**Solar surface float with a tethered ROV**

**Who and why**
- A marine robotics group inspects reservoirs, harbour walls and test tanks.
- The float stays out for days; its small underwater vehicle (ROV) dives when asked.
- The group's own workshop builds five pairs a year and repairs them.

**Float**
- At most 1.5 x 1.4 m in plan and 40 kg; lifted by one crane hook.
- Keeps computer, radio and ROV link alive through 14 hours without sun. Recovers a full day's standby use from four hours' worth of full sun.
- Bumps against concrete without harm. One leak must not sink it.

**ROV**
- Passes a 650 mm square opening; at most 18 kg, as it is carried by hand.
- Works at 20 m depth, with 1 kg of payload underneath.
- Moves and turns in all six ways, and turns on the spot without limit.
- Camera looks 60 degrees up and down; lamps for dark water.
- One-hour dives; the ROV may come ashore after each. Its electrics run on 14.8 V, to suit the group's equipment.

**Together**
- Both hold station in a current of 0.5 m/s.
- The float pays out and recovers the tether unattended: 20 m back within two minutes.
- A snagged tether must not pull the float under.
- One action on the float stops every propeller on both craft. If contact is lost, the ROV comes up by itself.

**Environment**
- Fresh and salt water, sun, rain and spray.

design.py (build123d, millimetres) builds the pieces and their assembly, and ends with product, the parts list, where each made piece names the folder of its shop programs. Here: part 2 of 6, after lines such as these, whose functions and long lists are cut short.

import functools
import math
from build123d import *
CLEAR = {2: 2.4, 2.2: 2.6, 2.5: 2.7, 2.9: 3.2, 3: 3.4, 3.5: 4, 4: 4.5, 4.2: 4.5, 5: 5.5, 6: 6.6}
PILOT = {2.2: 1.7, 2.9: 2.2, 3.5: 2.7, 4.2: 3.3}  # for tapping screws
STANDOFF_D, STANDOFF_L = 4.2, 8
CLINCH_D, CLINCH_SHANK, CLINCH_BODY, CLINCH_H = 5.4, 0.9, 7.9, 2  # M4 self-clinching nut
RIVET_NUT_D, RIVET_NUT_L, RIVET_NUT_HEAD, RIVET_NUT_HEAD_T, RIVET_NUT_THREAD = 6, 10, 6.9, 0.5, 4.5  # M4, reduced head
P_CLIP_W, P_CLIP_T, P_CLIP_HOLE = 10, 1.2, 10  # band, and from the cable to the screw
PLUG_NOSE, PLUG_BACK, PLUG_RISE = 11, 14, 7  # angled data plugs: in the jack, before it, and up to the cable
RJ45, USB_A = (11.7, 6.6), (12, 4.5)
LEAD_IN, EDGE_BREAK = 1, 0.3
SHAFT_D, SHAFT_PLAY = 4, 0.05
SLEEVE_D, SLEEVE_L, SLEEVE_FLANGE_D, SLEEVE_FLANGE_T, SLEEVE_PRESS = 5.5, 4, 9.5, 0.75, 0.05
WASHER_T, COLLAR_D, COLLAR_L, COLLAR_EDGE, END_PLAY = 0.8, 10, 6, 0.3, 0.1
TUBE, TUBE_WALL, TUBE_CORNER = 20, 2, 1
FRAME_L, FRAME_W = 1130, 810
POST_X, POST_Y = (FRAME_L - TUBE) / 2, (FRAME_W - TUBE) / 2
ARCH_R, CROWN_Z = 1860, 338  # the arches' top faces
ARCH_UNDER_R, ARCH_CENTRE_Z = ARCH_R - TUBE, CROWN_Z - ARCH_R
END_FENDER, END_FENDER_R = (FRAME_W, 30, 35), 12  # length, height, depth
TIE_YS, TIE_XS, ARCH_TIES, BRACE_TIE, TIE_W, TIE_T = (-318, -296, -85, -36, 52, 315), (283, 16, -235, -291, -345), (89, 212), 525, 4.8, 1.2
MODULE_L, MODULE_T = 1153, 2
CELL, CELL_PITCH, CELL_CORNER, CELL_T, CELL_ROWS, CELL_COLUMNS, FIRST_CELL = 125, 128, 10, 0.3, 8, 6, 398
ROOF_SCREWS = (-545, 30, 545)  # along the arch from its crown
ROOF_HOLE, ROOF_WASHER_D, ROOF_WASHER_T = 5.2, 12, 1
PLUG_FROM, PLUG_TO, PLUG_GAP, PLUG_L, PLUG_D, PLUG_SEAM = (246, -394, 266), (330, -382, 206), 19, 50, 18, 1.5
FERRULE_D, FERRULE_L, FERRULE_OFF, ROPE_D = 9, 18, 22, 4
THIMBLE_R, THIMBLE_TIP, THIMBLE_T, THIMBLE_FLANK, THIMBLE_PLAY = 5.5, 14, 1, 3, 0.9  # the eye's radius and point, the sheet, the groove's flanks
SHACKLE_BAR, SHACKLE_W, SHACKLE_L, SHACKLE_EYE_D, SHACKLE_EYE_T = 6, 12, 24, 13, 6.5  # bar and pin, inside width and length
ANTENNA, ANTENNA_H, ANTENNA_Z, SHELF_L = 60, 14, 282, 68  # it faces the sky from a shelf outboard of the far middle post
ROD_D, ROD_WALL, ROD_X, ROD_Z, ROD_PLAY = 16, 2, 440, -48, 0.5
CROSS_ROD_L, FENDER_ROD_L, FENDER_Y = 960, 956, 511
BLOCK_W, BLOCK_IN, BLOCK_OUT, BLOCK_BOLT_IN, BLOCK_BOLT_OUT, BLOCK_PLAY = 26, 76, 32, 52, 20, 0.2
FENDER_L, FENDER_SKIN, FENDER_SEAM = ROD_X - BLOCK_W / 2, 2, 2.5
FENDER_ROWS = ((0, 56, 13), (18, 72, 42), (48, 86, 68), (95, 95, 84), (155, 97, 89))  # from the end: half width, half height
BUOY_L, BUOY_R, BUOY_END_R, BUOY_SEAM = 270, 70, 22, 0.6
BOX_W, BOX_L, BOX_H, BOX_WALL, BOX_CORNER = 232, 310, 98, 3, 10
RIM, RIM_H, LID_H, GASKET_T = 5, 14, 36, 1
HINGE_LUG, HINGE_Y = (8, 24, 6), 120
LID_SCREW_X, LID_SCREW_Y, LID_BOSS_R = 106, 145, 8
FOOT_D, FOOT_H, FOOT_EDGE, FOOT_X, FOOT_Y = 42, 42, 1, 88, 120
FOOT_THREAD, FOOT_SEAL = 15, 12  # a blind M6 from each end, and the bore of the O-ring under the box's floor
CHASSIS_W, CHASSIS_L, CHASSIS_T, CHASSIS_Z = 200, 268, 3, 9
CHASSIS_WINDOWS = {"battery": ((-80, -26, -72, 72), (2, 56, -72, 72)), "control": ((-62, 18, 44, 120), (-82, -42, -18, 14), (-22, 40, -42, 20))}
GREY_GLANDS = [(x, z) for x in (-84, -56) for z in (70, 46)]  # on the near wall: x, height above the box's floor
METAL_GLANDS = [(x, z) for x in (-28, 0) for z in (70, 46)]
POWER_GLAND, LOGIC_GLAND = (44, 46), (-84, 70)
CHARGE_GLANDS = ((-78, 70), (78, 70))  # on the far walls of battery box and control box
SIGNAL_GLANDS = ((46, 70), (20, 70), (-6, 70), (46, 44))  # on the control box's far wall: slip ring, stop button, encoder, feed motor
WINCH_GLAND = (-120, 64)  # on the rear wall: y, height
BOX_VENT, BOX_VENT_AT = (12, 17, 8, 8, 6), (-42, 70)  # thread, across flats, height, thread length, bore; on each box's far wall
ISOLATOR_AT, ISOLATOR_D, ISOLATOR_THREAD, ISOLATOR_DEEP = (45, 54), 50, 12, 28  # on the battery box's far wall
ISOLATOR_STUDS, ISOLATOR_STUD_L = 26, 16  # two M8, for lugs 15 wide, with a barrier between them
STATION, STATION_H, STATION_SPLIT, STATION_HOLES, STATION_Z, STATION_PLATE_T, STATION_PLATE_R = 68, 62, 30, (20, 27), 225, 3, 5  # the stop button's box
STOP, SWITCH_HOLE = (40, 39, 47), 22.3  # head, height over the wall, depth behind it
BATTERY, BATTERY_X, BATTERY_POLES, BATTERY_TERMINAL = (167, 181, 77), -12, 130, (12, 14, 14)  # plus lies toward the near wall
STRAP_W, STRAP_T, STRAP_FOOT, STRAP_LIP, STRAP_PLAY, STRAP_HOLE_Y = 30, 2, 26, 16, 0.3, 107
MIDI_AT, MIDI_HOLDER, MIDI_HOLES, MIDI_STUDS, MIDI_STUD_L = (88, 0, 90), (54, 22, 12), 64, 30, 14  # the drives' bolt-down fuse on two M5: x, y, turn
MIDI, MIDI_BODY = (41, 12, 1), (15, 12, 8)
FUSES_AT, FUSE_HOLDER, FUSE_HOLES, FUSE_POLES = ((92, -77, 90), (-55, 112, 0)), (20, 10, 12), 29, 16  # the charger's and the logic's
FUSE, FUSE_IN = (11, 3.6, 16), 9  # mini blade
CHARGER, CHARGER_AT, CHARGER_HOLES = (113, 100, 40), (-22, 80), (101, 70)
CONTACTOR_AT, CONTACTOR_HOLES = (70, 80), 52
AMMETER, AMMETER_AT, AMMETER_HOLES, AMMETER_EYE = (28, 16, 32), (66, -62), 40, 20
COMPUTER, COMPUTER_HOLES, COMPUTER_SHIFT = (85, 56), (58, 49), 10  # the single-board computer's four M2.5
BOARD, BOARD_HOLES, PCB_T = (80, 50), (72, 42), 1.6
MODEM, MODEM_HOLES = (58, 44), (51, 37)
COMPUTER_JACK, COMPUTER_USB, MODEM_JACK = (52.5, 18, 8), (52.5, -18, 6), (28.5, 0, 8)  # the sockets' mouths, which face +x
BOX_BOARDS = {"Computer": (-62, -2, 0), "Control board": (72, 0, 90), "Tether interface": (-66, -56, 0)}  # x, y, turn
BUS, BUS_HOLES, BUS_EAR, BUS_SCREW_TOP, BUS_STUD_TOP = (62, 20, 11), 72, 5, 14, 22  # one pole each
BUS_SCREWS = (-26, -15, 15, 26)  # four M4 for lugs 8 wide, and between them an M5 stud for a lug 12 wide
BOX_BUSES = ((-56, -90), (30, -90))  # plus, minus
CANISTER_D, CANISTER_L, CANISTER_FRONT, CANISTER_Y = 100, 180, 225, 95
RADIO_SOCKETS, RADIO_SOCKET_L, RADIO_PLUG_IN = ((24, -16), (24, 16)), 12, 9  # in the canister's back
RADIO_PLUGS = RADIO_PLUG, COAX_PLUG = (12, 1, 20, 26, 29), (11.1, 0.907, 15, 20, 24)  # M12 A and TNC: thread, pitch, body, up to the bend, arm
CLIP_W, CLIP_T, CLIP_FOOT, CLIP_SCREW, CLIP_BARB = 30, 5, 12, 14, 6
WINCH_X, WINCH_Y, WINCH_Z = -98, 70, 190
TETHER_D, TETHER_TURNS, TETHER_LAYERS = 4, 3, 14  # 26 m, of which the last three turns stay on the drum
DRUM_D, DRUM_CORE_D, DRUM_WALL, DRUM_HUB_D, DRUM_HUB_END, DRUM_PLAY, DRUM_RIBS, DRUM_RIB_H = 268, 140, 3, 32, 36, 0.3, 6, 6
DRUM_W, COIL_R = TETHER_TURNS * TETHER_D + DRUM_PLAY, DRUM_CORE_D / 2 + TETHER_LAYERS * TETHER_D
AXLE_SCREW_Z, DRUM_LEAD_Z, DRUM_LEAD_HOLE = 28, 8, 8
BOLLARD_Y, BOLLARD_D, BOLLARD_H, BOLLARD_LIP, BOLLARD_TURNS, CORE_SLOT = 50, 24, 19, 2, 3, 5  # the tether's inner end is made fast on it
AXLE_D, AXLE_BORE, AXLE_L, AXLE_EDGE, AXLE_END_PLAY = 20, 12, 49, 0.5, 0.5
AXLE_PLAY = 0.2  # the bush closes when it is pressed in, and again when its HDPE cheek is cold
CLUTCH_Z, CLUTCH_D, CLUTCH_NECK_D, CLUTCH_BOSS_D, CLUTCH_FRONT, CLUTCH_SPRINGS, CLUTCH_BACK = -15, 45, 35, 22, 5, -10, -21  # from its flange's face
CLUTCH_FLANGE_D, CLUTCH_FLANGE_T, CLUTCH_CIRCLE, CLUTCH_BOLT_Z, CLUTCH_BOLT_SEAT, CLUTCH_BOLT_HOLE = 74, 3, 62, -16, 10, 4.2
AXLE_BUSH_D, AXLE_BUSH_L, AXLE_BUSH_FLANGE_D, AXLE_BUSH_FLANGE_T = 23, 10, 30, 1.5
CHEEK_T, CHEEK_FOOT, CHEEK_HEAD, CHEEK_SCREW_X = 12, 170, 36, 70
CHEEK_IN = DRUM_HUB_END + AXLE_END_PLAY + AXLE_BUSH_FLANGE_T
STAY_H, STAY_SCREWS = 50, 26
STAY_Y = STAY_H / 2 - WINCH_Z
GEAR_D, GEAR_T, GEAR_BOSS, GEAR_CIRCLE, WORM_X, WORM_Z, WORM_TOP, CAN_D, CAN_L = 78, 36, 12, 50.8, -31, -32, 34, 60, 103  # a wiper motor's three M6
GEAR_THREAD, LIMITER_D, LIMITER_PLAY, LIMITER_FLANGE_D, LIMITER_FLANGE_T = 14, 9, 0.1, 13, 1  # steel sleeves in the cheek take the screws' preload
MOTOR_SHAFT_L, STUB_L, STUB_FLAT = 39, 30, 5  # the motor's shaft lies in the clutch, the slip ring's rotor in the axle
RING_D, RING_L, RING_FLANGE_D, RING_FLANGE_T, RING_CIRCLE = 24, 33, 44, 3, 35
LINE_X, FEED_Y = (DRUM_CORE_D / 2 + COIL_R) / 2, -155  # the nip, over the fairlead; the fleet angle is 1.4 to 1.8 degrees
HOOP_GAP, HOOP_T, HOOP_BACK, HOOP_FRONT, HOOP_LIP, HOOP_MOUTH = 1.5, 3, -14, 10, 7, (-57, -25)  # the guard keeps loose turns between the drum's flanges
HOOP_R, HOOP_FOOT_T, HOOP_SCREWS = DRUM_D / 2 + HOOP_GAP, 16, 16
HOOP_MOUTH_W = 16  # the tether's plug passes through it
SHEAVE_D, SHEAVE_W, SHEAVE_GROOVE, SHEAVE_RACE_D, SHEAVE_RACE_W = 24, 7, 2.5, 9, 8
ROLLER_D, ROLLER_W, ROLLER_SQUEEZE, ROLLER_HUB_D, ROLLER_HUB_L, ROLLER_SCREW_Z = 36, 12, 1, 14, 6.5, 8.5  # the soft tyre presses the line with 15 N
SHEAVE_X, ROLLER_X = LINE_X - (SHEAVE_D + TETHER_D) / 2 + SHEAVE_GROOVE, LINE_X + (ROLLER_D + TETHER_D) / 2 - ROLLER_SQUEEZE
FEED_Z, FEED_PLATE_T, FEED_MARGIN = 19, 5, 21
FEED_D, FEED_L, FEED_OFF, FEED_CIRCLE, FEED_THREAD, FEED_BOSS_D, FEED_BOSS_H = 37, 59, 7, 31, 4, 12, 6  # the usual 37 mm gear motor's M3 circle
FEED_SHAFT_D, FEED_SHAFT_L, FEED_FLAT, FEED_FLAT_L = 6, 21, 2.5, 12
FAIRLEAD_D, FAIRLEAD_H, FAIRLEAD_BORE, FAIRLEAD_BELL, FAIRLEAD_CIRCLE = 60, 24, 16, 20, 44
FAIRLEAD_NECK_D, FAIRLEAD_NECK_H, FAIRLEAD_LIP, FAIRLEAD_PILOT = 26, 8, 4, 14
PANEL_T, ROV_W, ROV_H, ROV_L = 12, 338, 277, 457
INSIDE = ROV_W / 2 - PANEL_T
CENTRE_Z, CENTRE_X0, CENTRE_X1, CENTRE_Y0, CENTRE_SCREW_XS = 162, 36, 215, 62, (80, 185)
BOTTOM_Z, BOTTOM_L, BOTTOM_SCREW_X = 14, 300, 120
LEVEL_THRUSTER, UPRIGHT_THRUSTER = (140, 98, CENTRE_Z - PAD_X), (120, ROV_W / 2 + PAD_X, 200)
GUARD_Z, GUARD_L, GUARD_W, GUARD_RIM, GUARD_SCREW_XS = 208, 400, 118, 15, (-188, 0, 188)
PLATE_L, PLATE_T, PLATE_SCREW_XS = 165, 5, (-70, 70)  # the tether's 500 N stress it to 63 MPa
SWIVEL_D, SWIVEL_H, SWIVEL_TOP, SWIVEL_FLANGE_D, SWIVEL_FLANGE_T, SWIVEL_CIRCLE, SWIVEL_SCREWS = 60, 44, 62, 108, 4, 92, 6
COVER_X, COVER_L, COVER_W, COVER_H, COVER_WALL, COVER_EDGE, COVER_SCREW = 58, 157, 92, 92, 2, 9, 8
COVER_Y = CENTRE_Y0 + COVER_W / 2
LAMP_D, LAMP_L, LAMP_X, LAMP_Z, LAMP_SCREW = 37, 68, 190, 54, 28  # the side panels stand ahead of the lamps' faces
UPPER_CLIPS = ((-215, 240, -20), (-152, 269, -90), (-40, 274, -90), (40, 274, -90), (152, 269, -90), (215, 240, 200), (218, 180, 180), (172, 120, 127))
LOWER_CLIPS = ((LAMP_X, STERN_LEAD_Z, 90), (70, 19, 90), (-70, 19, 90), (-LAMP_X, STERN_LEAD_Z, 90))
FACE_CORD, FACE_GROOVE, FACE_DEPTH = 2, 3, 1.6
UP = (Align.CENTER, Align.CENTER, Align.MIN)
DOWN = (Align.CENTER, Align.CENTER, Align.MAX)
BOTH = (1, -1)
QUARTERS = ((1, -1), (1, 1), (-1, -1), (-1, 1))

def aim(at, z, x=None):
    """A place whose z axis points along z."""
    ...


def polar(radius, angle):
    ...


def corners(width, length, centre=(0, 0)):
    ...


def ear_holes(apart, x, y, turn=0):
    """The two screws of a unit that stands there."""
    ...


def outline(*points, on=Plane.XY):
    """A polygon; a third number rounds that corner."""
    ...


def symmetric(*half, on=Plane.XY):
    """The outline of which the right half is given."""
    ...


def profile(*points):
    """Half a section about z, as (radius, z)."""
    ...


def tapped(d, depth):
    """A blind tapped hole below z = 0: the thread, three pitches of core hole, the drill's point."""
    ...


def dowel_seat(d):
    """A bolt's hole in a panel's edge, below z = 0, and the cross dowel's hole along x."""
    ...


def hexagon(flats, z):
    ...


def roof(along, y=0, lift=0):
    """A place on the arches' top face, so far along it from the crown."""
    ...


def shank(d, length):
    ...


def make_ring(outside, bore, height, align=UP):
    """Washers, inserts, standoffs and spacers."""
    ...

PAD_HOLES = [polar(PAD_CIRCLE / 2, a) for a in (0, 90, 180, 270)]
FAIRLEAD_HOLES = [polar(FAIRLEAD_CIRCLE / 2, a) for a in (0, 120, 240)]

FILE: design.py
@functools.cache
def make_end_fender():
    """A foam D-section; its flat back is glued on its bar."""
    length, height, depth = END_FENDER
    with BuildPart() as fender:
        extrude(outline((0, -height / 2), (depth, -height / 2, END_FENDER_R), (depth, height / 2, END_FENDER_R), (0, height / 2), on=Plane.XZ), length / 2,
            both=True)
    return fender.part


@functools.cache
def make_end_block():
    """A socket for the cross rod, and a slit clamp for the fender rod, whose axis is x."""
    socket = FENDER_Y - CROSS_ROD_L / 2
    with BuildPart() as block:
        with Locations((0, (BLOCK_IN - BLOCK_OUT) / 2)):
            Box(BLOCK_W, BLOCK_IN + BLOCK_OUT, BLOCK_W)
        fillet(block.edges().filter_by(Axis.X), 5)
        Cylinder((ROD_D + BLOCK_PLAY) / 2, BLOCK_W, rotation=(0, 90, 0), mode=Mode.SUBTRACT)
        with Locations(aim((0, socket, 0), (0, 1, 0))):
            Cylinder((ROD_D + ROD_PLAY) / 2, BLOCK_IN, align=UP, mode=Mode.SUBTRACT)
        chamfer([e for e in block.edges() if e.is_closed and abs(e.arc_center.Y - socket) > 1], LEAD_IN)
        with Locations((0, -BLOCK_OUT / 2)):
            Box(BLOCK_W, BLOCK_OUT, 1.5, mode=Mode.SUBTRACT)
        with Locations((0, BLOCK_BOLT_IN), (0, -BLOCK_BOLT_OUT)):
            Hole(CLEAR[5] / 2)
    return block.part


def fender_body(inset):
    rows = [(max(x, inset), w, h) for x, w, h in FENDER_ROWS]
    with BuildPart() as body:
        for x, width, height in rows + [(FENDER_L - x, w, h) for x, w, h in reversed(rows)]:
            with BuildSketch(Plane.YZ.offset(x)):
                Ellipse(width - inset, height - inset)
        loft()
    return body.part


def fender_waist():
    """Points along the fender's widest line, as (x, half width)."""
    line = fender_body(0).edges().sort_by(Axis.Y)[-1]
    return [((line @ (k / 20)).X, (line @ (k / 20)).Y) for k in range(21)]


@functools.cache
def make_fender():
    """An inflated vinyl pillow with a welded seam along its sides, a sleeve for the rod and a valve."""
    with BuildPart() as fender:
        add(fender_body(0))
        with BuildSketch():
            with BuildLine():
                edge = [(x, width + FENDER_SEAM) for x, width in fender_waist()]
                near, far = Spline(*edge), Spline(*[(x, -y) for x, y in edge])
                Line(near @ 0, far @ 0)
                Line(near @ 1, far @ 1)
            make_face()
        extrude(amount=FENDER_SEAM / 2, both=True)
        add(fender_body(FENDER_SKIN), mode=Mode.SUBTRACT)
        with Locations(aim((0, 0, 0), (1, 0, 0))):
            Cylinder(ROD_D / 2 + FENDER_SKIN, FENDER_L, align=UP)
            Cylinder(ROD_D / 2 - 0.04, FENDER_L, align=UP, mode=Mode.SUBTRACT)
        with Locations((FENDER_L / 2, 0, 2 - FENDER_ROWS[-1][2])):
            Cylinder(9, 7, align=DOWN)  # the valve
    return fender.part


@functools.cache
def make_buoy():
    """A hollow egg-shaped float with a hole along z."""
    bore = ROD_D / 2 + ROD_PLAY
    reach = BUOY_L / 2 / math.sqrt(1 - (BUOY_END_R / BUOY_R) ** 2)
    with BuildPart() as buoy:
        for inset, mode in ((0, Mode.ADD), (3, Mode.SUBTRACT)):
            with BuildSketch(Plane.XZ):
                Ellipse(BUOY_R - inset, reach - inset)
                with Locations((bore + inset, 0)):
                    Rectangle(BUOY_R, BUOY_L - 2 * inset, align=(Align.MIN, Align.CENTER), mode=Mode.INTERSECT)
            revolve(axis=Axis.Z, mode=mode)
        add(make_ring(2 * (BUOY_R + BUOY_SEAM), 2 * BUOY_R - 2, 2 * BUOY_SEAM, Align.CENTER))  # the mould's seam
    return buoy.part


# ---------------------------------------------------------------- float: roof


def roof_band(start, end, low, high, width):
    """A strip that follows the arches from start to end, between two heights above them."""
    with BuildPart() as band:
        with BuildSketch(Plane(roof(start, lift=(low + high) / 2) * Plane.YZ.location)):
            Rectangle(width, high - low)
        revolve(axis=Axis((0, 0, ARCH_CENTRE_Z), (0, 1, 0)), revolution_arc=math.degrees((end - start) / ARCH_R))
    return band.part


@functools.cache
def make_solar_laminate():
    with BuildPart() as laminate:
        add(roof_band(-MODULE_L / 2, MODULE_L / 2, 0, MODULE_T, FRAME_W))
        with Locations(*[roof(along, s * POST_Y) for along in ROOF_SCREWS for s in BOTH]):
            Hole(ROOF_HOLE / 2, 2 * MODULE_T)  # drilled through its margin when it is fitted
            Cylinder(RIVET_NUT_HEAD / 2 + 0.5, 2 * RIVET_NUT_HEAD_T, mode=Mode.SUBTRACT)
        with Locations(*[roof(along, -POST_Y) for along in ARCH_TIES]):
            Box(TIE_W + 1, TUBE + 4, 2 * TIE_T + 0.2, mode=Mode.SUBTRACT)
    return laminate.part


@functools.cache
def make_cell_string():
    """Six cells with cut corners and the tabs between them, as they lie on the crown."""
    with BuildPart() as string:
        with BuildSketch(Plane.XY.offset(CROWN_Z - 10)) as cells:
            with GridLocations(0, CELL_PITCH, 1, CELL_COLUMNS):
                Rectangle(CELL, CELL)
            chamfer(cells.vertices(), CELL_CORNER)
            Rectangle(3, CELL_PITCH * (CELL_COLUMNS - 1))
        extrude(amount=20)
        add(roof_band(-CELL, CELL, MODULE_T, MODULE_T + CELL_T, FRAME_W), mode=Mode.INTERSECT)
    return string.part


@functools.cache
def make_junction_box():
    with BuildPart() as box:
        extrude(outline((-36, -27, 6), (-12, -27), (0, -19), (36, -19, 4), (36, 19, 4), (0, 19), (-12, 27), (-36, 27, 6), on=Plane.XY.offset(-1)), 17)
        chamfer(box.faces().sort_by(Axis.Z)[-1].edges(), 2)
        with Locations((8, 0, 16)):
            Box(40, 24, 1, align=DOWN, mode=Mode.SUBTRACT)
        with Locations(*[aim((36, s * PLUG_GAP / 2, 8), (1, 0, 0)) for s in BOTH]):
            Cylinder(5.5, 6, align=UP)
        with Locations((0, 0, -ARCH_R - MODULE_T)):
            Cylinder(ARCH_R + MODULE_T, 100, rotation=(90, 0, 0), mode=Mode.SUBTRACT)  # it is bedded on the curved module
    return box.part


@functools.cache
def make_antenna():
    """Its base and ground plane lie on z = 0, its radome above."""
    with BuildPart() as antenna:
        with BuildSketch():
            RectangleRounded(ANTENNA, ANTENNA, 10)
        extrude(amount=ANTENNA_H)
        fillet(antenna.faces().sort_by(Axis.Z)[-1].edges(), 3)
    return antenna.part


@functools.cache
def make_solar_plug(latches):
    """One half of a solar connector, from its mating face to its gland nut; the male half carries the latches."""
    r = PLUG_D / 2
    with BuildPart() as plug:
        revolve(profile((0, 0), (r - 1, 0), (r - 1, 14), (r - 3, 16), (r - 3, PLUG_L - 22), (r, PLUG_L - 21), (r, PLUG_L - 4), (r - 3, PLUG_L), (0, PLUG_L)),
            Axis.Z)
        if latches:
            Box(6, PLUG_D + 2, 12, align=UP)
        Hole(2.6)
    return plug.part


@functools.cache
def make_link(length, width, bar):
    with BuildPart() as link:
        with BuildSketch(mode=Mode.PRIVATE) as path:
            SlotOverall(length, width)
        with BuildSketch(Plane.YZ):
            with Locations((width / 2, 0)):
                Circle(bar / 2)
        sweep(path=path.sketch.wires()[0])
    return link.part


SHACKLE_LEG, SHACKLE_CROWN = (SHACKLE_W + SHACKLE_EYE_T) / 2, SHACKLE_L + SHACKLE_BAR  # on the bar's centre line
SHACKLE_OUTSIDE = SHACKLE_W / 2 + SHACKLE_EYE_T
THIMBLE_ANGLE = math.degrees(math.acos(THIMBLE_R / THIMBLE_TIP))  # where the flanks leave the eye


@functools.cache
def make_shackle():
    """The pin's axis is z, and the bow lies toward -x."""
    bend = SHACKLE_LEG - SHACKLE_CROWN
    with BuildPart() as shackle:
        with BuildLine(Plane.XZ) as path:
            Line((0, SHACKLE_LEG), (bend, SHACKLE_LEG))
            ThreePointArc((bend, SHACKLE_LEG), (-SHACKLE_CROWN, 0), (bend, -SHACKLE_LEG))
            Line((bend, -SHACKLE_LEG), (0, -SHACKLE_LEG))
        with BuildSketch(Plane.YZ):
            with Locations((0, SHACKLE_LEG)):
                Circle(SHACKLE_BAR / 2)
        sweep(path=path.wire())
        with Locations(*[(0, 0, s * SHACKLE_LEG) for s in BOTH]):
            Cylinder(SHACKLE_EYE_D / 2, SHACKLE_EYE_T)
        Hole(SHACKLE_BAR / 2)  # M6 in the far eye
        Cylinder(CLEAR[6] / 2, SHACKLE_OUTSIDE, align=UP, mode=Mode.SUBTRACT)
    return shackle.part


@functools.cache
def make_shackle_pin():
    with BuildPart() as pin:
        revolve(shank(SHACKLE_BAR, 2 * SHACKLE_OUTSIDE), Axis.Z)
        Cylinder(5, 2, align=UP)
        with BuildSketch(Plane.XZ):
            with Locations((0, 5)):
                Circle(4.5)
                Circle(1.25, mode=Mode.SUBTRACT)  # for the seizing wire
        extrude(amount=1.5, both=True)
    return pin.part


def thimble_outline(grow):
    r = THIMBLE_R + grow
    with BuildSketch() as eye:
        Circle(r)
        Polygon((0, 0), polar(r, -THIMBLE_ANGLE), (THIMBLE_TIP * r / THIMBLE_R, 0), polar(r, THIMBLE_ANGLE), align=None)
        Circle(THIMBLE_TIP + 2, mode=Mode.INTERSECT)
    return eye.sketch


@functools.cache
def make_thimble():
    """It points along x, toward its ferrule."""
    groove = ROPE_D / 2 + 0.1
    with BuildPart() as thimble:
        with BuildSketch():
            add(thimble_outline(THIMBLE_FLANK))
            add(thimble_outline(0), mode=Mode.SUBTRACT)
        extrude(amount=groove + THIMBLE_T, both=True)
        with BuildSketch():
            Circle(FERRULE_OFF)
            add(thimble_outline(THIMBLE_T), mode=Mode.SUBTRACT)
        extrude(amount=groove, both=True, mode=Mode.SUBTRACT)
    return thimble.part


@functools.cache
def make_ferrule():
    """The rope and its tail lie side by side in it."""
    with BuildPart() as ferrule:
        with BuildSketch():
            SlotOverall(FERRULE_D + ROPE_D, FERRULE_D)
            SlotOverall(2 * ROPE_D + 0.4, ROPE_D + 0.4, mode=Mode.SUBTRACT)
        extrude(amount=FERRULE_L)
    return ferrule.part


# ---------------------------------------------------------------- float: boxes and what is in them


def near_wall(x, z):
    return aim((x, -BOX_L / 2, z), (0, -1, 0), (1, 0, 0))


def far_wall(x, z):
    return aim((x, BOX_L / 2, z), (0, 1, 0), (1, 0, 0))


def rear_wall(y, z):
    return aim((-BOX_W / 2, y, z), (-1, 0, 0), (0, 1, 0))


BATTERY_BOX_HOLES = ((near_wall(*POWER_GLAND), 20.3), (far_wall(*CHARGE_GLANDS[0]), 20.3), (near_wall(*LOGIC_GLAND), 12.3),
    (far_wall(*BOX_VENT_AT), 12.3), (far_wall(*ISOLATOR_AT), ISOLATOR_D + 0.5))
CONTROL_BOX_HOLES = ((near_wall(*POWER_GLAND), 20.3), (far_wall(*CHARGE_GLANDS[1]), 20.3), *[(near_wall(*p), 12.3) for p in GREY_GLANDS + METAL_GLANDS],
    *[(far_wall(*p), 12.3) for p in (*SIGNAL_GLANDS, BOX_VENT_AT)], (rear_wall(*WINCH_GLAND), 12.3))
STATION_GLAND = aim((0, -STATION / 2, STATION_SPLIT / 2), (0, -1, 0), (1, 0, 0))
STATION_SCREWS = [(s * STATION_HOLES[0], s * STATION_HOLES[1]) for s in BOTH]
LID_SCREWS = corners(2 * LID_SCREW_X, 2 * LID_SCREW_Y)
FEET = corners(2 * FOOT_X, 2 * FOOT_Y)
BOARD_PATTERNS = {"Computer": COMPUTER_HOLES, "Control board": BOARD_HOLES, "Tether interface": MODEM_HOLES}
BOX_STANDOFFS = [p for name, (x, y, turn) in BOX_BOARDS.items() for p in corners(*BOARD_PATTERNS[name][::-1 if turn else 1], (x, y))]
CONTROL_M3 = [(x + s * apart / 2, y) for (x, y), apart in (*[(at, BUS_HOLES) for at in BOX_BUSES], (AMMETER_AT, AMMETER_HOLES)) for s in BOTH]
CONTROL_M4 = corners(*CHARGER_HOLES, CHARGER_AT) + [(CONTACTOR_AT[0], CONTACTOR_AT[1] + s * CONTACTOR_HOLES / 2) for s in BOTH]
STRAP_SCREWS = ear_holes(2 * STRAP_HOLE_Y, BATTERY_X, 0, 90)
FUSE_SCREWS = ear_holes(MIDI_HOLES, *MIDI_AT) + [p for at in FUSES_AT for p in ear_holes(FUSE_HOLES, *at)]
FOOT_TAPS = [((0, 0, FOOT_H), (0, 0, 1), 6, FOOT_THREAD), ((0, 0, 0), (0, 0, -1), 6, FOOT_THREAD)]


@functools.cache
def make_box(kind):
    """A moulded junction box, drilled for its glands and feet."""
    with BuildPart() as box:
        with BuildSketch():
            RectangleRounded(BOX_W, BOX_L, BOX_CORNER)
        extrude(amount=BOX_H)
        fillet(box.faces().sort_by(Axis.Z)[0].edges(), 3)
        with BuildSketch(Plane.XY.offset(BOX_H)):
            RectangleRounded(BOX_W + 2 * RIM, BOX_L + 2 * RIM, BOX_CORNER)
        extrude(amount=-RIM_H)
        with Locations(*[(BOX_W / 2 + RIM, s * HINGE_Y, BOX_H - GASKET_T) for s in BOTH]):
            Box(*HINGE_LUG, align=DOWN)
        with BuildSketch(Plane.XY.offset(BOX_WALL)):
            RectangleRounded(BOX_W - 2 * BOX_WALL, BOX_L - 2 * BOX_WALL, BOX_CORNER - BOX_WALL)
            with Locations(*LID_SCREWS):
                Circle(LID_BOSS_R, mode=Mode.SUBTRACT)
                Rectangle(2 * LID_BOSS_R, 2 * LID_BOSS_R, mode=Mode.SUBTRACT)
        extrude(amount=BOX_H, mode=Mode.SUBTRACT)
        with Locations(*FEET):
            Cylinder(9, CHASSIS_Z, align=UP)
            Hole(CLEAR[6] / 2)
        with Locations((0, 0, BOX_H)), Locations(*LID_SCREWS):
            Hole(PILOT[4.2] / 2, 16)
        for at, d in BATTERY_BOX_HOLES if kind == "battery" else CONTROL_BOX_HOLES:
            with Locations(at):
                Hole(d / 2, BOX_WALL + 1)
    return box.part


@functools.cache
def make_lid():
    with BuildPart() as lid:
        with BuildSketch():
            RectangleRounded(BOX_W + RIM, BOX_L + RIM, BOX_CORNER)
        extrude(amount=LID_H)
        fillet(lid.faces().sort_by(Axis.Z)[-1].edges(), 4)
        with BuildSketch():
            RectangleRounded(BOX_W + 2 * RIM, BOX_L + 2 * RIM, BOX_CORNER)
        extrude(amount=8)
        with Locations(*[(BOX_W / 2 + RIM, s * HINGE_Y, GASKET_T) for s in BOTH]):
            Box(*HINGE_LUG, align=UP)
        with BuildSketch():
            Rectangle(BOX_W + RIM - 2 * BOX_WALL, BOX_L + RIM - 2 * BOX_WALL)
            with Locations(*LID_SCREWS):
                Rectangle(4 * LID_BOSS_R, 4 * LID_BOSS_R, mode=Mode.SUBTRACT)
        extrude(amount=LID_H - BOX_WALL, mode=Mode.SUBTRACT)
        with BuildSketch(Plane.XY.offset(LID_H - 8)):  # the corners stand back
            with Locations(*corners(BOX_W, BOX_L)):
                RectangleRounded(44, 44, 10)
        extrude(amount=8, mode=Mode.SUBTRACT)
        with Locations((0, 0, LID_H - 8)), Locations(*LID_SCREWS):
            CounterBoreHole(CLEAR[4.2] / 2, 6, LID_H - 20)
    return lid.part


@functools.cache
def make_gasket():
    with BuildPart() as gasket:
        with BuildSketch():
            RectangleRounded(BOX_W + 2 * RIM - 2, BOX_L + 2 * RIM - 2, BOX_CORNER)
            Rectangle(BOX_W - 2, BOX_L - 2, mode=Mode.SUBTRACT)
            with Locations(*LID_SCREWS):
                Rectangle(20, 20)
                Circle(CLEAR[4.2] / 2, mode=Mode.SUBTRACT)
        extrude(amount=GASKET_T + 0.25)
    return gasket.part


@functools.cache
def make_box_vent():
    """A membrane between the bore and the cap's slots lets air through and keeps water out."""
    d, flats, height, thread, bore = BOX_VENT
    with BuildPart() as vent:
        Cylinder(d / 2, thread, align=DOWN)
        extrude(hexagon(flats, 0), height / 2)
        Cylinder(0.46 * flats, height, align=UP)
        with Locations((0, 0, height / 4)):
            Cylinder(bore / 2, height + thread, align=DOWN, mode=Mode.SUBTRACT)
        with Locations((0, 0, height / 2)), PolarLocations(flats / 4, 4):
            Box(flats / 2, bore, height / 4, align=UP, mode=Mode.SUBTRACT)
    return vent.part


@functools.cache
def make_foot():
    """No hole runs through it, and its screw draws the box's floor down on the O-ring in its face."""
    with BuildPart() as foot:
        Cylinder(FOOT_D / 2, FOOT_H, align=UP)
        chamfer(foot.edges().filter_by(GeomType.CIRCLE), FOOT_EDGE)
        with Locations((0, 0, FOOT_H)):
            add(make_ring(FOOT_SEAL + 2 * FACE_GROOVE, FOOT_SEAL, FACE_DEPTH, DOWN), mode=Mode.SUBTRACT)
        for at, way, d, depth in FOOT_TAPS:
            with Locations(aim(at, way)):
                add(tapped(d, depth), mode=Mode.SUBTRACT)
    return foot.part


@functools.cache
def make_chassis(kind):
    holes = {CLINCH_D: STRAP_SCREWS, 3: FUSE_SCREWS} if kind == "battery" else {CLINCH_D: CONTROL_M4, 3: CONTROL_M3, STANDOFF_D: BOX_STANDOFFS}
    with BuildPart() as plate:
        with BuildSketch():
            RectangleRounded(CHASSIS_W, CHASSIS_L, 8)
            for x0, x1, y0, y1 in CHASSIS_WINDOWS[kind]:
                with Locations(((x0 + x1) / 2, (y0 + y1) / 2)):
                    RectangleRounded(x1 - x0, y1 - y0, 8, mode=Mode.SUBTRACT)
            for d, places in {CLEAR[6]: FEET, **holes}.items():
                with Locations(*places):
                    Circle(d / 2, mode=Mode.SUBTRACT)
        extrude(amount=CHASSIS_T)
    return plate.part


@functools.cache
def make_battery():
    with BuildPart() as battery:
        Box(*BATTERY, align=UP)
        fillet(battery.edges().filter_by_position(Axis.Z, 1, BATTERY[2]), 4)
        with Locations(*[(BATTERY[0] / 2, s * BATTERY_POLES / 2, BATTERY[2] / 2) for s in BOTH]):
            Box(*BATTERY_TERMINAL)
    return battery.part


@functools.cache
def make_battery_strap():
    """A hat that draws the battery down on its plate, with a lip over each of its ends."""
    t, top = STRAP_T, BATTERY[2]
    end, side = (size / 2 + STRAP_PLAY for size in BATTERY[:2])
    with BuildPart() as strap:
        extrude(symmetric((side, top, t), (side, 0, 2 * t), (side + STRAP_FOOT, 0), (side + STRAP_FOOT, t), (side + t, t, t), (side + t, top + t, 2 * t),
            on=Plane.YZ), STRAP_W / 2, both=True)
        extrude(symmetric((end, top, t), (end, top - STRAP_LIP), (end + t, top - STRAP_LIP), (end + t, top + t, 2 * t), on=Plane.XZ), STRAP_W / 2, both=True)
        with PolarLocations(STRAP_HOLE_Y, 2, 90):
            Hole(CLEAR[4] / 2, 2 * t)
    return strap.part


@functools.cache
def make_drive_fuse_holder():
    with BuildPart() as holder:
        Box(MIDI_HOLES + 10, MIDI_HOLDER[1], BUS_EAR, align=UP)
        Box(*MIDI_HOLDER, align=UP)
        with PolarLocations(MIDI_STUDS / 2, 2):
            Cylinder(2.5, MIDI_HOLDER[2] + MIDI_STUD_L, align=UP)  # M5
        with PolarLocations(MIDI_HOLES / 2, 2):
            Hole(CLEAR[3] / 2)
    return holder.part


@functools.cache
def make_drive_fuse():
    with BuildPart() as fuse:
        with BuildSketch():
            SlotOverall(*MIDI[:2])
            with PolarLocations(MIDI_STUDS / 2, 2):
                Circle(CLEAR[5] / 2, mode=Mode.SUBTRACT)
        extrude(amount=MIDI[2])
        Box(*MIDI_BODY, align=UP)
    return fuse.part


@functools.cache
def make_fuse_holder():
    """One way, with a terminal at each end of the fuse."""
    with BuildPart() as holder:
        Box(FUSE_HOLES + 7, FUSE_HOLDER[1], BUS_EAR, align=UP)
        Box(*FUSE_HOLDER, align=UP)
        with Locations((0, 0, FUSE_HOLDER[2])):
            Box(FUSE[0], FUSE[1] - 0.05, FUSE_IN, align=DOWN, mode=Mode.SUBTRACT)
        with PolarLocations(FUSE_HOLES / 2, 2):
            Hole(CLEAR[3] / 2)
    return holder.part

@functools.cache
def make_fuse():
    with BuildPart() as fuse:
        Box(*FUSE, align=UP)
    return fuse.part


@functools.cache
def make_isolator():
    """Its flange and seal lie on the wall, the knob outside and the studs inside."""
    r, body = ISOLATOR_D / 2, ISOLATOR_D / 2 - 1.5
    with BuildPart() as switch:
        revolve(profile((0, -ISOLATOR_DEEP), (body, -ISOLATOR_DEEP, 2), (body, -ISOLATOR_THREAD), (r, -ISOLATOR_THREAD), (r, 0), (r + 4, 0), (r + 4, 4, 1), (20, 4),
            (20, 12, 2), (0, 12)), Axis.Z)
        with BuildSketch(Plane.XY.offset(12)):
            SlotOverall(34, 10)
        extrude(amount=16)
        with Locations((0, 0, -ISOLATOR_DEEP)):
            Box(2, 30, ISOLATOR_STUD_L, align=DOWN)
            with PolarLocations(ISOLATOR_STUDS / 2, 2):
                Cylinder(4, ISOLATOR_STUD_L, align=DOWN)
                Cylinder(7.5, ISOLATOR_STUD_L - 5, align=DOWN)  # washers and nut
    return switch.part


@functools.cache
def make_panel_switch(head, rise, deep):
    """A sealed mushroom button for a 22 mm hole."""
    with BuildPart() as switch:
        revolve(profile((0, -deep), (10, -deep), (10, -13), (11, -13), (11, 0), (15, 0), (15, 11), (10, 11), (10, rise / 2), (head / 2, rise / 2),
            (head / 2, rise, 8), (0, rise)), Axis.Z)
    return switch.part


@functools.cache
def make_stop_plate():
    """It carries the stop button's box, and its top is bent outboard as the antenna's shelf."""
    t, top = STATION_PLATE_T, ANTENNA_Z - STATION_Z
    with BuildPart() as plate:
        extrude(outline((-STATION / 2, 0), (top, 0, 2 * t), (top, SHELF_L), (top - t, SHELF_L), (top - t, t, t), (-STATION / 2, t), on=Plane.YZ), STATION / 2,
            both=True)
        fillet(plate.edges().filter_by(Axis.Z).group_by(Axis.Y)[0] + plate.edges().filter_by(Axis.Y).group_by(Axis.Z)[-1], STATION_PLATE_R)
        with Locations(*STATION_SCREWS):
            Hole(CLEAR[4] / 2)
    return plate.part


@functools.cache
def make_stop_box(half):
    """Keep.BOTTOM gives the base, Keep.TOP the lid with its four captive screws."""
    inside = STATION - 2 * BOX_WALL
    with BuildPart() as box:
        with BuildSketch():
            RectangleRounded(STATION, STATION, 5)
        extrude(amount=STATION_H)
        fillet(box.faces().sort_by(Axis.Z)[-1].edges(), 2)
        with Locations((0, 0, BOX_WALL)):
            Box(inside, inside, STATION_H - 2 * BOX_WALL, align=UP, mode=Mode.SUBTRACT)
        with Locations(*STATION_SCREWS):
            Hole(CLEAR[4] / 2, BOX_WALL + 1)
        with Locations(STATION_GLAND):
            Hole(12.3 / 2, BOX_WALL + 1)
        with Locations((0, 0, STATION_H)):
            Hole(SWITCH_HOLE / 2, BOX_WALL + 1)
            with GridLocations(STATION - 13, STATION - 13, 2, 2):
                Hole(3, 1.5)
        split(bisect_by=Plane.XY.offset(STATION_SPLIT), keep=half)
    return box.part


@functools.cache
def make_current_sensor():
    """A Hall sensor; the lead runs through its eye, along y."""
    with BuildPart() as sensor:
        Box(AMMETER_HOLES + 8, AMMETER[1], BUS_EAR, align=UP)
        Box(*AMMETER, align=UP)
        with Locations(aim((0, 0, AMMETER_EYE), (0, 1, 0))):
            Hole(6)
        with PolarLocations(AMMETER_HOLES / 2, 2):
            Hole(CLEAR[3] / 2)
    return sensor.part


@functools.cache
def make_charger():
    width, length, height = CHARGER
    with BuildPart() as charger:
        Box(width, length, 3, align=UP)
        Box(width - 24, length, height, align=UP)
        fillet(charger.faces().sort_by(Axis.Z)[-1].edges(), 5)
        with Locations((0, -length / 2, height)):
            Box(60, 24, 18, align=DOWN, mode=Mode.SUBTRACT)  # the terminals' step
        with Locations(*corners(*CHARGER_HOLES)):
            Hole(CLEAR[4] / 2)
    return charger.part


@functools.cache
def make_contactor():
    with BuildPart() as contactor:
        with BuildSketch():
            SlotOverall(CONTACTOR_HOLES + 14, 24, rotation=90)
        extrude(amount=3)
        Cylinder(19, 42, align=UP)
        with Locations((0, 0, 42)), PolarLocations(10, 2):
            Cylinder(3, 8, align=UP)
        with PolarLocations(CONTACTOR_HOLES / 2, 2, 90):
            Hole(CLEAR[4] / 2)
    return contactor.part


@functools.cache
def make_bus_bar():
    """One pole on an insulating base."""
    with BuildPart() as bus:
        Box(BUS_HOLES + 8, BUS[1], BUS_EAR, align=UP)
        Box(*BUS, align=UP)
        with Locations(*[(x, 0) for x in BUS_SCREWS]):
            Cylinder(4, BUS_SCREW_TOP, align=UP)
        Cylinder(2.5, BUS_STUD_TOP, align=UP)
        extrude(hexagon(8, BUS[2]), 7)
        with PolarLocations(BUS_HOLES / 2, 2):
            Hole(CLEAR[3] / 2)
    return bus.part


@functools.cache
def make_module(size):
    """A sleeved or potted unit that is stuck down."""
    with BuildPart() as module:
        Box(*size, align=UP)
        fillet(module.faces().sort_by(Axis.Z)[-1].edges(), 1.5)
    return module.part


@functools.cache
def make_circuit(size, holes, shift=0, parts=(), jacks=()):
    """A circuit board about the middle of its holes; parts are (x, y, width, length, height), jacks (mouth, section)."""
    with BuildPart() as board:
        with BuildSketch():
            with Locations((shift, 0)):
                RectangleRounded(*size, 3)
            with Locations(*corners(*holes)):
                Circle(CLEAR[2.5] / 2, mode=Mode.SUBTRACT)
        extrude(amount=PCB_T)
        for x, y, *body in parts:
            with Locations((x, y, PCB_T)):
                Box(*body, align=UP)
        for mouth, nose in jacks:
            with Locations(mouth):
                Box(2 * PLUG_NOSE, *nose, mode=Mode.SUBTRACT)
    return board.part


def make_control_board():
    return make_circuit(BOARD, BOARD_HOLES)


def make_computer():
    return make_circuit(COMPUTER, COMPUTER_HOLES, COMPUTER_SHIFT,
        ((43, 18, 19, 16, 13.5), (44, 0, 17, 13, 15), (44, -18, 17, 13, 15), (0, 24.5, 50, 5, 8.5), (-4, 2, 15, 15, 6), (13, 2, 10, 14, 1.2),
            (0, -25, 34, 6, 3.2)), ((COMPUTER_JACK, RJ45), (COMPUTER_USB, USB_A)))


def make_tether_interface():
    return make_circuit(MODEM, MODEM_HOLES, 0, ((18, 0, 21, 16, 13.5), (-6, 0, 22, 30, 5), (-24, 0, 8, 20, 10)), ((MODEM_JACK, RJ45),))


@functools.cache
def make_canister():
    with BuildPart() as canister:
        revolve(profile((0, -CANISTER_L), (CANISTER_D / 2, -CANISTER_L, 8), (CANISTER_D / 2, 0, 2), (0, 0)), Axis.Z)
        for at, plug in zip(RADIO_SOCKETS, RADIO_PLUGS):
            with Locations((*at, -CANISTER_L)):
                Cylinder(plug[0] / 2, RADIO_SOCKET_L, align=DOWN)
    return canister.part


@functools.cache
def make_angled_plug(d, pitch, body, bend, arm):
    """Its coupling nut screws on the socket from z = 0 up, and the lead leaves along x."""
    with BuildPart() as plug:
        revolve(profile((0, 0), (body / 2, 0), (body / 2, 12), (body / 2 - 1, 12), (body / 2 - 1, bend + body / 2 - 1, 2), (0, bend + body / 2 - 1)), Axis.Z)
        with Locations(aim((0, 0, bend), (1, 0, 0))):
            Cylinder(body / 2 - 2.5, arm, align=UP)
        Hole(d / 2, RADIO_PLUG_IN)
    return plug.part


@functools.cache
def make_canister_ring():
    return make_ring(CANISTER_D + 10, CANISTER_D, 10, DOWN)


@functools.cache
def make_pipe_clip():
    """An open clip whose axis is x; its arms spring over the canister."""
    r = CANISTER_D / 2
    with BuildPart() as clip:
        with BuildSketch(Plane.YZ):
            with Locations((0, CLIP_FOOT + r)):
                Circle(r + CLIP_T)
            Rectangle(2 * CLIP_SCREW + 16, CLIP_FOOT + 8, align=(Align.CENTER, Align.MIN))
            with Locations((0, CLIP_FOOT + r)):
                Circle(r, mode=Mode.SUBTRACT)
                add(symmetric((r - CLIP_BARB, 0), (r - CLIP_BARB, 26), (r + 1, 36), (r + 1, 2 * r)), mode=Mode.SUBTRACT)  # the mouth and its lead-in
        extrude(amount=CLIP_W / 2, both=True)
        with PolarLocations(CLIP_SCREW, 2, 90):
            Hole(PILOT[4.2] / 2, CLIP_FOOT)
    return clip.part


# ---------------------------------------------------------------- float: winch

CHEEK_BOLTS = [((s * CHEEK_SCREW_X, -WINCH_Z, CHEEK_T / 2), (0, -1, 0)) for s in BOTH]  # mouth, outward
STAY_BOLTS = [((sx * CHEEK_IN, sy * STAY_SCREWS / 2, CHEEK_T / 2), (sx, 0, 0)) for sx, sy in QUARTERS]
STAY_HOLES = [(0, STAY_Y + s * STAY_SCREWS / 2) for s in BOTH]
GEAR_HOLES = [polar(GEAR_CIRCLE / 2, a) for a in (30, 150, 270)]
RING_HOLES = [polar(RING_CIRCLE / 2, a) for a in (90, 210, 330)]
CLUTCH_HOLES = [polar(CLUTCH_CIRCLE / 2, a) for a in (30, 150, 270)]
HOOP_HOLES = ear_holes(HOOP_SCREWS, 0, 0)  # in the stay
FEED_HOLES = [(x, y - FEED_OFF) for a in (30, 150, 270) for x, y in [polar(FEED_CIRCLE / 2, a)]]


@functools.cache
def make_winch_cheek():
    """Both cheeks are alike: either takes the motor or the slip ring."""
    with BuildPart() as cheek:
        with BuildSketch():
            add(symmetric((CHEEK_FOOT / 2, -WINCH_Z), (CHEEK_FOOT / 2, 36 - WINCH_Z, 20), (CHEEK_HEAD - 6, CHEEK_HEAD, 26)))
            for s in BOTH:
                add(outline((s * 12, 20 - WINCH_Z, 6), (s * 54, 20 - WINCH_Z, 6), (s * 54, 60 - WINCH_Z, 20), (s * 32, -44, 6), (s * 12, -44, 6)), mode=Mode.SUBTRACT)
            Circle(AXLE_BUSH_D / 2, mode=Mode.SUBTRACT)
            for d, places in ((LIMITER_D + LIMITER_PLAY, GEAR_HOLES), (PILOT[4.2], RING_HOLES), (CLEAR[5], STAY_HOLES)):
                with Locations(*places):
                    Circle(d / 2, mode=Mode.SUBTRACT)
        extrude(amount=CHEEK_T)
        with Locations(*[aim(at, way, (0, 0, 1)) for at, way in CHEEK_BOLTS]):
            add(dowel_seat(5), mode=Mode.SUBTRACT)
    return cheek.part


@functools.cache
def make_winch_stay():
    with BuildPart() as stay:
        Box(2 * CHEEK_IN, STAY_H, CHEEK_T, align=UP)
        with Locations(*HOOP_HOLES):
            Hole(CLEAR[4.2] / 2)
        with Locations(*[aim(at, way, (0, 0, 1)) for at, way in STAY_BOLTS]):
            add(dowel_seat(5), mode=Mode.SUBTRACT)
    return stay.part


@functools.cache
def make_winch_drum():
    """Three turns wide, so that the tether spools itself; the clutch's flange is spigoted on its back, and the core is open in front for the tether's bollard."""
    rim, core, hub, bore, seat = DRUM_D / 2, DRUM_CORE_D / 2, DRUM_HUB_D / 2, (AXLE_D - AXLE_PLAY + DRUM_PLAY) / 2, (CLUTCH_FLANGE_D + DRUM_PLAY) / 2
    inner, outer, end, hollow, spigot = DRUM_W / 2, DRUM_W / 2 + DRUM_WALL, DRUM_HUB_END, core - DRUM_WALL, CLUTCH_Z - CLUTCH_FLANGE_T
    with BuildPart() as drum:
        revolve(profile((0, -outer), (seat, -outer), (seat, spigot + LEAD_IN), (seat + LEAD_IN, spigot), (seat + DRUM_WALL, spigot), (seat + DRUM_WALL, -outer),
            (rim, -outer), (rim, -inner, 2), (core, -inner), (core, inner), (rim, inner, 2), (rim, outer), (hollow, outer), (hollow, -inner), (hub, -inner),
            (hub, end), (bore + LEAD_IN, end), (bore, end - LEAD_IN), (bore, 0), (0, 0)), Axis.Z)
        for k in range(DRUM_RIBS):
            rib = Plane.XZ.rotated((0, 0, 360 * k / DRUM_RIBS))
            extrude(outline((hub - 1, -inner), (hub - 1, outer + DRUM_RIB_H), (core, outer + DRUM_RIB_H), (COIL_R, outer), (core - 1, outer), (core - 1, -inner),
                on=rib), DRUM_WALL / 2, both=True)
            extrude(outline((seat + 1, -outer), (seat + 1, -outer - DRUM_RIB_H), (core, -outer - DRUM_RIB_H), (COIL_R, -outer), on=rib), DRUM_WALL / 2, both=True)
        with Locations((0, 0, CLUTCH_Z)), Locations(*CLUTCH_HOLES):
            Cylinder(5, -CLUTCH_Z, align=UP)
            Hole(PILOT[4.2] / 2)
        with Locations((0, BOLLARD_Y, -inner)):
            Cylinder(BOLLARD_D / 2, BOLLARD_H, align=UP)
            with Locations((0, 0, BOLLARD_H)):
                Cylinder(BOLLARD_D / 2 + BOLLARD_LIP, BOLLARD_LIP, align=UP)
            Cylinder(BOLLARD_D / 2 - DRUM_WALL, BOLLARD_H + BOLLARD_LIP, align=UP, mode=Mode.SUBTRACT)
        with Locations((CORE_SLOT, BOLLARD_Y + BOLLARD_D / 2, -inner)):
            Box(core / 2, core / 2, CORE_SLOT, align=Align.MIN, mode=Mode.SUBTRACT)  # the line slants through the core
        with Locations(aim((0, 0, DRUM_LEAD_Z), (0, 1, 0))):
            Cylinder(DRUM_LEAD_HOLE / 2, hub + 1, align=UP, mode=Mode.SUBTRACT)
        with Locations(aim((0, 0, AXLE_SCREW_Z), (1, 0, 0))):
            Cylinder(CLUTCH_BOLT_HOLE / 2, core, align=UP, mode=Mode.SUBTRACT)  # the slip ring's set screw stands in it, and takes the axle round
    return drum.part


@functools.cache
def make_clutch_hub():
    """Hub, friction linings, disc springs and adjusting nut."""
    bore, r, neck, boss = AXLE_BORE / 2, CLUTCH_D / 2, CLUTCH_NECK_D / 2, CLUTCH_BOSS_D / 2
    with BuildPart() as hub:
        revolve(profile((bore, CLUTCH_FRONT), (r, CLUTCH_FRONT), (r, 0), (neck, 0), (neck, -CLUTCH_FLANGE_T), (r, -CLUTCH_FLANGE_T), (r, CLUTCH_SPRINGS),
            (boss, CLUTCH_SPRINGS), (boss, CLUTCH_BACK), (bore + AXLE_EDGE, CLUTCH_BACK), (bore, CLUTCH_BACK + AXLE_EDGE)), Axis.Z)
        with Locations(*[aim((s * CLUTCH_BOLT_SEAT, 0, CLUTCH_BOLT_Z), (s, 0, 0)) for s in BOTH]):
            Cylinder(4.5, boss, align=UP, mode=Mode.SUBTRACT)
            Hole(CLUTCH_BOLT_HOLE / 2, boss)
    return hub.part


@functools.cache
def make_clutch_flange():
    with BuildPart() as flange:
        add(make_ring(CLUTCH_FLANGE_D, CLUTCH_NECK_D + 0.1, CLUTCH_FLANGE_T, DOWN))
        with Locations(*CLUTCH_HOLES):
            Hole(CLEAR[4.2] / 2)
    return flange.part


@functools.cache
def make_drum_guard():
    """A hoop round the drum's flanges, on a foot at the stay; its front plate carries the feed motor and the sheave."""
    outside, foot, low, end = HOOP_R + HOOP_T, CHEEK_T / 2, FEED_Y - FEED_MARGIN, ROLLER_X + FEED_MARGIN
    back, stay_top, last = FEED_Z - FEED_PLATE_T, STAY_Y + STAY_H / 2, polar(outside - 1, HOOP_MOUTH[1] + 5)
    with BuildPart() as guard:
        extrude(outline((foot, low), (end, low, 10), (end, FEED_Y + 2 * FEED_MARGIN, 30), last, (foot, last[1]), on=Plane.XY.offset(back)), FEED_PLATE_T)
        extrude(outline((foot, low), (foot + HOOP_FOOT_T, low, 3), (foot + HOOP_FOOT_T, 0), (-foot, 0), (-foot, stay_top), (foot, stay_top),
            on=Plane.XY.offset(HOOP_BACK)), FEED_Z - HOOP_BACK)
        with BuildSketch(Plane.XY.offset(HOOP_FRONT)):
            Polygon((0, 0), (0, -2 * HOOP_R), (2 * last[0], 2 * last[1]), align=None)
            Circle(outside, mode=Mode.INTERSECT)
        extrude(amount=FEED_Z - HOOP_FRONT)
        Cylinder(HOOP_R, 2 * FEED_Z, mode=Mode.SUBTRACT)
        revolve(profile((HOOP_R - HOOP_LIP, HOOP_BACK), (outside, HOOP_BACK), (outside, HOOP_FRONT), (HOOP_R, HOOP_FRONT), (HOOP_R, HOOP_BACK + HOOP_T),
            (HOOP_R - HOOP_LIP, HOOP_BACK + HOOP_T)), Axis.Z)
        extrude(outline((0, 0), *[polar(2 * HOOP_R, a) for a in HOOP_MOUTH]), HOOP_MOUTH_W / 2, both=True, mode=Mode.SUBTRACT)
        with Locations((SHEAVE_X, FEED_Y, SHEAVE_RACE_W / 2)):
            Cone(SHEAVE_RACE_D / 2 - 0.3, 10, back - SHEAVE_RACE_W / 2, align=UP)
            Hole(CLEAR[5] / 2)
        with Locations((ROLLER_X, FEED_Y)):
            Hole((FEED_BOSS_D + DRUM_PLAY) / 2)
            with Locations(*[(x, -y) for x, y in FEED_HOLES]):
                Hole(CLEAR[3] / 2)
        with Locations(*[aim((foot, STAY_Y, z), (-1, 0, 0)) for z, _ in HOOP_HOLES]):
            Hole(PILOT[4.2] / 2, HOOP_FOOT_T)
    return guard.part


@functools.cache
def make_feed_motor():
    """Its origin is on the gearbox's face, where the shaft comes out."""
    with BuildPart() as motor:
        with Locations((0, -FEED_OFF)):
            Cylinder(FEED_D / 2, FEED_L, align=DOWN)
        fillet(motor.edges().sort_by(Axis.Z)[0], 3)
        Cylinder(FEED_BOSS_D / 2, FEED_BOSS_H, align=UP)
        Hole(FEED_SHAFT_D / 2, 2 * FEED_BOSS_H)
        with Locations(*FEED_HOLES):
            Hole(1.5, FEED_THREAD)  # M3
    return motor.part


@functools.cache
def make_feed_motor_shaft():
    r = (FEED_SHAFT_D - SHAFT_PLAY) / 2
    with BuildPart() as shaft:
        revolve(profile((0, END_PLAY - 2 * FEED_BOSS_H), (r, END_PLAY - 2 * FEED_BOSS_H), (r, FEED_SHAFT_L - 0.3), (r - 0.3, FEED_SHAFT_L), (0, FEED_SHAFT_L)),
            Axis.Z)
        with Locations((FEED_FLAT + 1, 0, FEED_SHAFT_L)):
            Box(2, FEED_SHAFT_D, FEED_FLAT_L, align=DOWN, mode=Mode.SUBTRACT)
    return shaft.part


@functools.cache
def make_feed_roller():
    with BuildPart() as roller:
        Cylinder(ROLLER_D / 2, ROLLER_W)
        fillet(roller.edges().filter_by(GeomType.CIRCLE), 1)
        Cylinder(ROLLER_HUB_D / 2, ROLLER_W / 2 + ROLLER_HUB_L, align=UP)
        Hole(FEED_SHAFT_D / 2)
        with Locations(aim((0, 0, ROLLER_SCREW_Z), (1, 0, 0))):
            Cylinder(1.5, ROLLER_D, align=UP, mode=Mode.SUBTRACT)  # M3
    return roller.part


@functools.cache
def make_sheave():
    r, groove = SHEAVE_D / 2, TETHER_D / 2 + 0.2
    with BuildPart() as sheave:
        Cylinder(r, SHEAVE_W)
        Hole(SHEAVE_RACE_D / 2 + 0.04)
        with BuildSketch(Plane.XZ):
            with Locations((r, 0)):
                SlotOverall(2 * SHEAVE_GROOVE, 2 * groove)
        revolve(axis=Axis.Z, mode=Mode.SUBTRACT)
    return sheave.part


@functools.cache
def make_tether_coil():
    with BuildPart() as coil:
        with BuildSketch(Plane.XZ):
            with Locations((DRUM_CORE_D / 2, 0)):
                Rectangle(COIL_R - (DRUM_CORE_D + TETHER_D) / 2, TETHER_TURNS * TETHER_D, align=(Align.MIN, Align.CENTER))
            with Locations((COIL_R - TETHER_D / 2, 0)), GridLocations(0, TETHER_D, 1, TETHER_TURNS):
                Circle(TETHER_D / 2 - 0.1)
        revolve(axis=Axis.Z)
    return coil.part


@functools.cache
def make_winch_axle():
    """A hollow stub from the drum's middle into the near bush; the tether's cores and the slip ring's rotor lie in it."""
    with BuildPart() as axle:
        Cylinder((AXLE_D - AXLE_PLAY) / 2, AXLE_L, align=UP)
        Hole(AXLE_BORE / 2)
        chamfer(axle.edges().filter_by(GeomType.CIRCLE), AXLE_EDGE)
        with Locations(aim((0, 0, DRUM_LEAD_Z), (0, 1, 0))):
            Cylinder(DRUM_LEAD_HOLE / 2, AXLE_D, align=UP, mode=Mode.SUBTRACT)
        with Locations(aim((0, 0, AXLE_SCREW_Z), (1, 0, 0))):
            Cylinder(2, AXLE_D, align=UP, mode=Mode.SUBTRACT)  # M4 for the set screw
    return axle.part


@functools.cache
def make_axle_bush():
    with BuildPart() as bush:
        Cylinder((AXLE_BUSH_D + SLEEVE_PRESS) / 2, AXLE_BUSH_L, align=DOWN)
        chamfer(bush.edges().sort_by(Axis.Z)[0], AXLE_EDGE)
        Cylinder(AXLE_BUSH_FLANGE_D / 2, AXLE_BUSH_FLANGE_T, align=UP)
        Hole(AXLE_D / 2)
    return bush.part


@functools.cache
def make_limiter():
    with BuildPart() as limiter:
        Cylinder(LIMITER_D / 2, CHEEK_T, align=DOWN)
        Cylinder(LIMITER_FLANGE_D / 2, LIMITER_FLANGE_T, align=UP)
        Hole(CLEAR[6] / 2)
    return limiter.part


@functools.cache
def make_winch_motor():
    """Its origin is on the bosses' faces; the can hangs down beside the worm wheel."""
    with BuildPart() as motor:
        with Locations((0, 0, -GEAR_BOSS)):
            Cylinder(GEAR_D / 2, GEAR_T, align=DOWN)
        fillet(motor.edges().filter_by(GeomType.CIRCLE), 4)
        with Locations((0, 0, -1)):
            Cylinder(12, GEAR_BOSS, align=DOWN)
        with Locations(aim((WORM_X, WORM_TOP, WORM_Z), (0, -1, 0))):
            Cylinder(11, GEAR_D, align=UP)
            with Locations((0, 0, GEAR_D - 2)):
                Cylinder(CAN_D / 2, CAN_L, align=UP)
        fillet(motor.faces().sort_by(Axis.Y)[0].edges(), 8)
        with Locations(*GEAR_HOLES):
            Cylinder(7, GEAR_BOSS, align=DOWN)
            Hole(3, GEAR_THREAD)  # M6
        Hole(AXLE_BORE / 2, STUB_L)
    return motor.part


def stub(inside, length):
    """A shaft that stands out so far, and runs so far back into its own unit."""
    r = (AXLE_BORE - SHAFT_PLAY) / 2
    return profile((0, -inside), (r, -inside), (r, length - AXLE_EDGE), (r - AXLE_EDGE, length), (0, length))


@functools.cache
def make_winch_motor_shaft():
    with BuildPart() as shaft:
        revolve(stub(STUB_L - END_PLAY, MOTOR_SHAFT_L), Axis.Z)
        with Locations(aim((0, 0, CHEEK_IN + CHEEK_T + CLUTCH_Z + CLUTCH_BOLT_Z), (1, 0, 0))):
            Hole(CLUTCH_BOLT_HOLE / 2)
    return shaft.part


@functools.cache
def make_winch_ring_case():
    with BuildPart() as case:
        Cylinder(RING_FLANGE_D / 2, RING_FLANGE_T, align=DOWN)
        Cylinder(RING_D / 2, RING_L, align=DOWN)
        Hole(AXLE_BORE / 2, RING_L - RING_FLANGE_T)
        with Locations(*RING_HOLES):
            Hole(CLEAR[4.2] / 2)
    return case.part


@functools.cache
def make_winch_ring_rotor():
    with BuildPart() as rotor:
        revolve(stub(RING_L - RING_FLANGE_T - END_PLAY, STUB_L), Axis.Z)
        with Locations((-STUB_FLAT - 1, 0, CHEEK_IN + CHEEK_T - AXLE_SCREW_Z)):
            Box(2, AXLE_BORE, 8, mode=Mode.SUBTRACT)  # the flat for the set screw
    return rotor.part


@functools.cache
def make_fairlead():
    """A bell mouth; its z axis points down from the deck's underside."""
    bore, neck, outside = FAIRLEAD_BORE / 2, FAIRLEAD_NECK_D / 2, FAIRLEAD_D / 2
    with BuildPart() as fairlead:
        revolve(profile((bore, -FAIRLEAD_NECK_H, FAIRLEAD_LIP), (neck, -FAIRLEAD_NECK_H), (neck, 0), (outside, 0), (outside, FAIRLEAD_H),
            (bore, FAIRLEAD_H, FAIRLEAD_BELL)), Axis.Z)
        with Locations(*FAIRLEAD_HOLES):
            Hole(PILOT[4.2] / 2, FAIRLEAD_PILOT)
    return fairlead.part


# ---------------------------------------------------------------- ROV: frame

CUTTER_R = 4  # the least inside corner of routed and milled outlines
SIDE_SCREWS = [(s * x, CENTRE_Z + PANEL_T / 2) for s in BOTH for x in CENTRE_SCREW_XS] + [(s * BOTTOM_SCREW_X, BOTTOM_Z + PANEL_T / 2) for s in BOTH]
GUARD_SCREWS = [(x, GUARD_Z + PANEL_T / 2) for x in GUARD_SCREW_XS]
LAMP_SCREWS = [(sx * LAMP_X, LAMP_Z + s * LAMP_SCREW) for sx in BOTH for s in BOTH]
LEAD_CLIP_SCREWS = [(s * (x + dx), z + dz) for x, z, turn in UPPER_CLIPS + LOWER_CLIPS[1:3] if x > 0 for dx, dz in [polar(P_CLIP_HOLE, turn)] for s in BOTH]
SIDE_BOLTS = [((x, ROV_H, PANEL_T / 2), (0, 1, 0)) for x in PLATE_SCREW_XS]  # mouth, outward
CENTRE_BOLTS = [((x, INSIDE, PANEL_T / 2), (0, 1, 0)) for x in CENTRE_SCREW_XS]
BOTTOM_BOLTS = [((sx * BOTTOM_SCREW_X, sy * INSIDE, PANEL_T / 2), (0, sy, 0)) for sx, sy in QUARTERS]
GUARD_BOLTS = [((x, 0, PANEL_T / 2), (0, -1, 0)) for x in GUARD_SCREW_XS]
COVER_SCREWS = [(COVER_X + x, COVER_Y) for x in (COVER_SCREW, COVER_L - COVER_SCREW)]
PLATE_SCREWS = [(x, s * (INSIDE + PANEL_T / 2)) for s in BOTH for x in PLATE_SCREW_XS]
SWIVEL_HOLES = [polar(SWIVEL_CIRCLE / 2, 360 * k / SWIVEL_SCREWS) for k in range(SWIVEL_SCREWS)]


@functools.cache
def make_side_panel():
    end = ROV_L / 2
    with BuildPart() as panel:
        with BuildSketch():
            add(symmetric((PLATE_L / 2 + 25, ROV_H, 300), (end - 10, ROV_H - 14, 34), (end, 170, 200), (end, 0, 10), (end - 58, 0, 8), (end - 72, 10, 12)))
            add(symmetric((140, 148, 14), (182, 84, 20), (170, 38, 14)), mode=Mode.SUBTRACT)  # the level thrusters blow through here
            add(symmetric((52, 256, 8), (44, 234, 8)), mode=Mode.SUBTRACT)  # hand holds
            for s in BOTH:
                add(outline((s * 140, 254, 8), (s * 196, 248, 8), (s * 196, 228, 8), (s * 148, 232, 8)), mode=Mode.SUBTRACT)
                add(outline((s * 168, 148, 7), (s * 210, 148, 8), (s * 210, 102, 6), (s * 196, 102, 6)), mode=Mode.SUBTRACT)
            with Locations(*SIDE_SCREWS, *GUARD_SCREWS):
                Circle(CLEAR[5] / 2, mode=Mode.SUBTRACT)
            with Locations(*[(s * UPRIGHT_THRUSTER[0], UPRIGHT_THRUSTER[2]) for s in BOTH]), Locations(*PAD_HOLES):
                Circle(CLEAR[3] / 2, mode=Mode.SUBTRACT)
            with Locations(*LAMP_SCREWS, *LEAD_CLIP_SCREWS):  # the clips at the stern take the lamps' spare holes
                Circle(PILOT[4.2] / 2, mode=Mode.SUBTRACT)
        extrude(amount=PANEL_T)
        with Locations(*[aim(at, way, (0, 0, 1)) for at, way in SIDE_BOLTS]):
            add(dowel_seat(5), mode=Mode.SUBTRACT)
    return panel.part
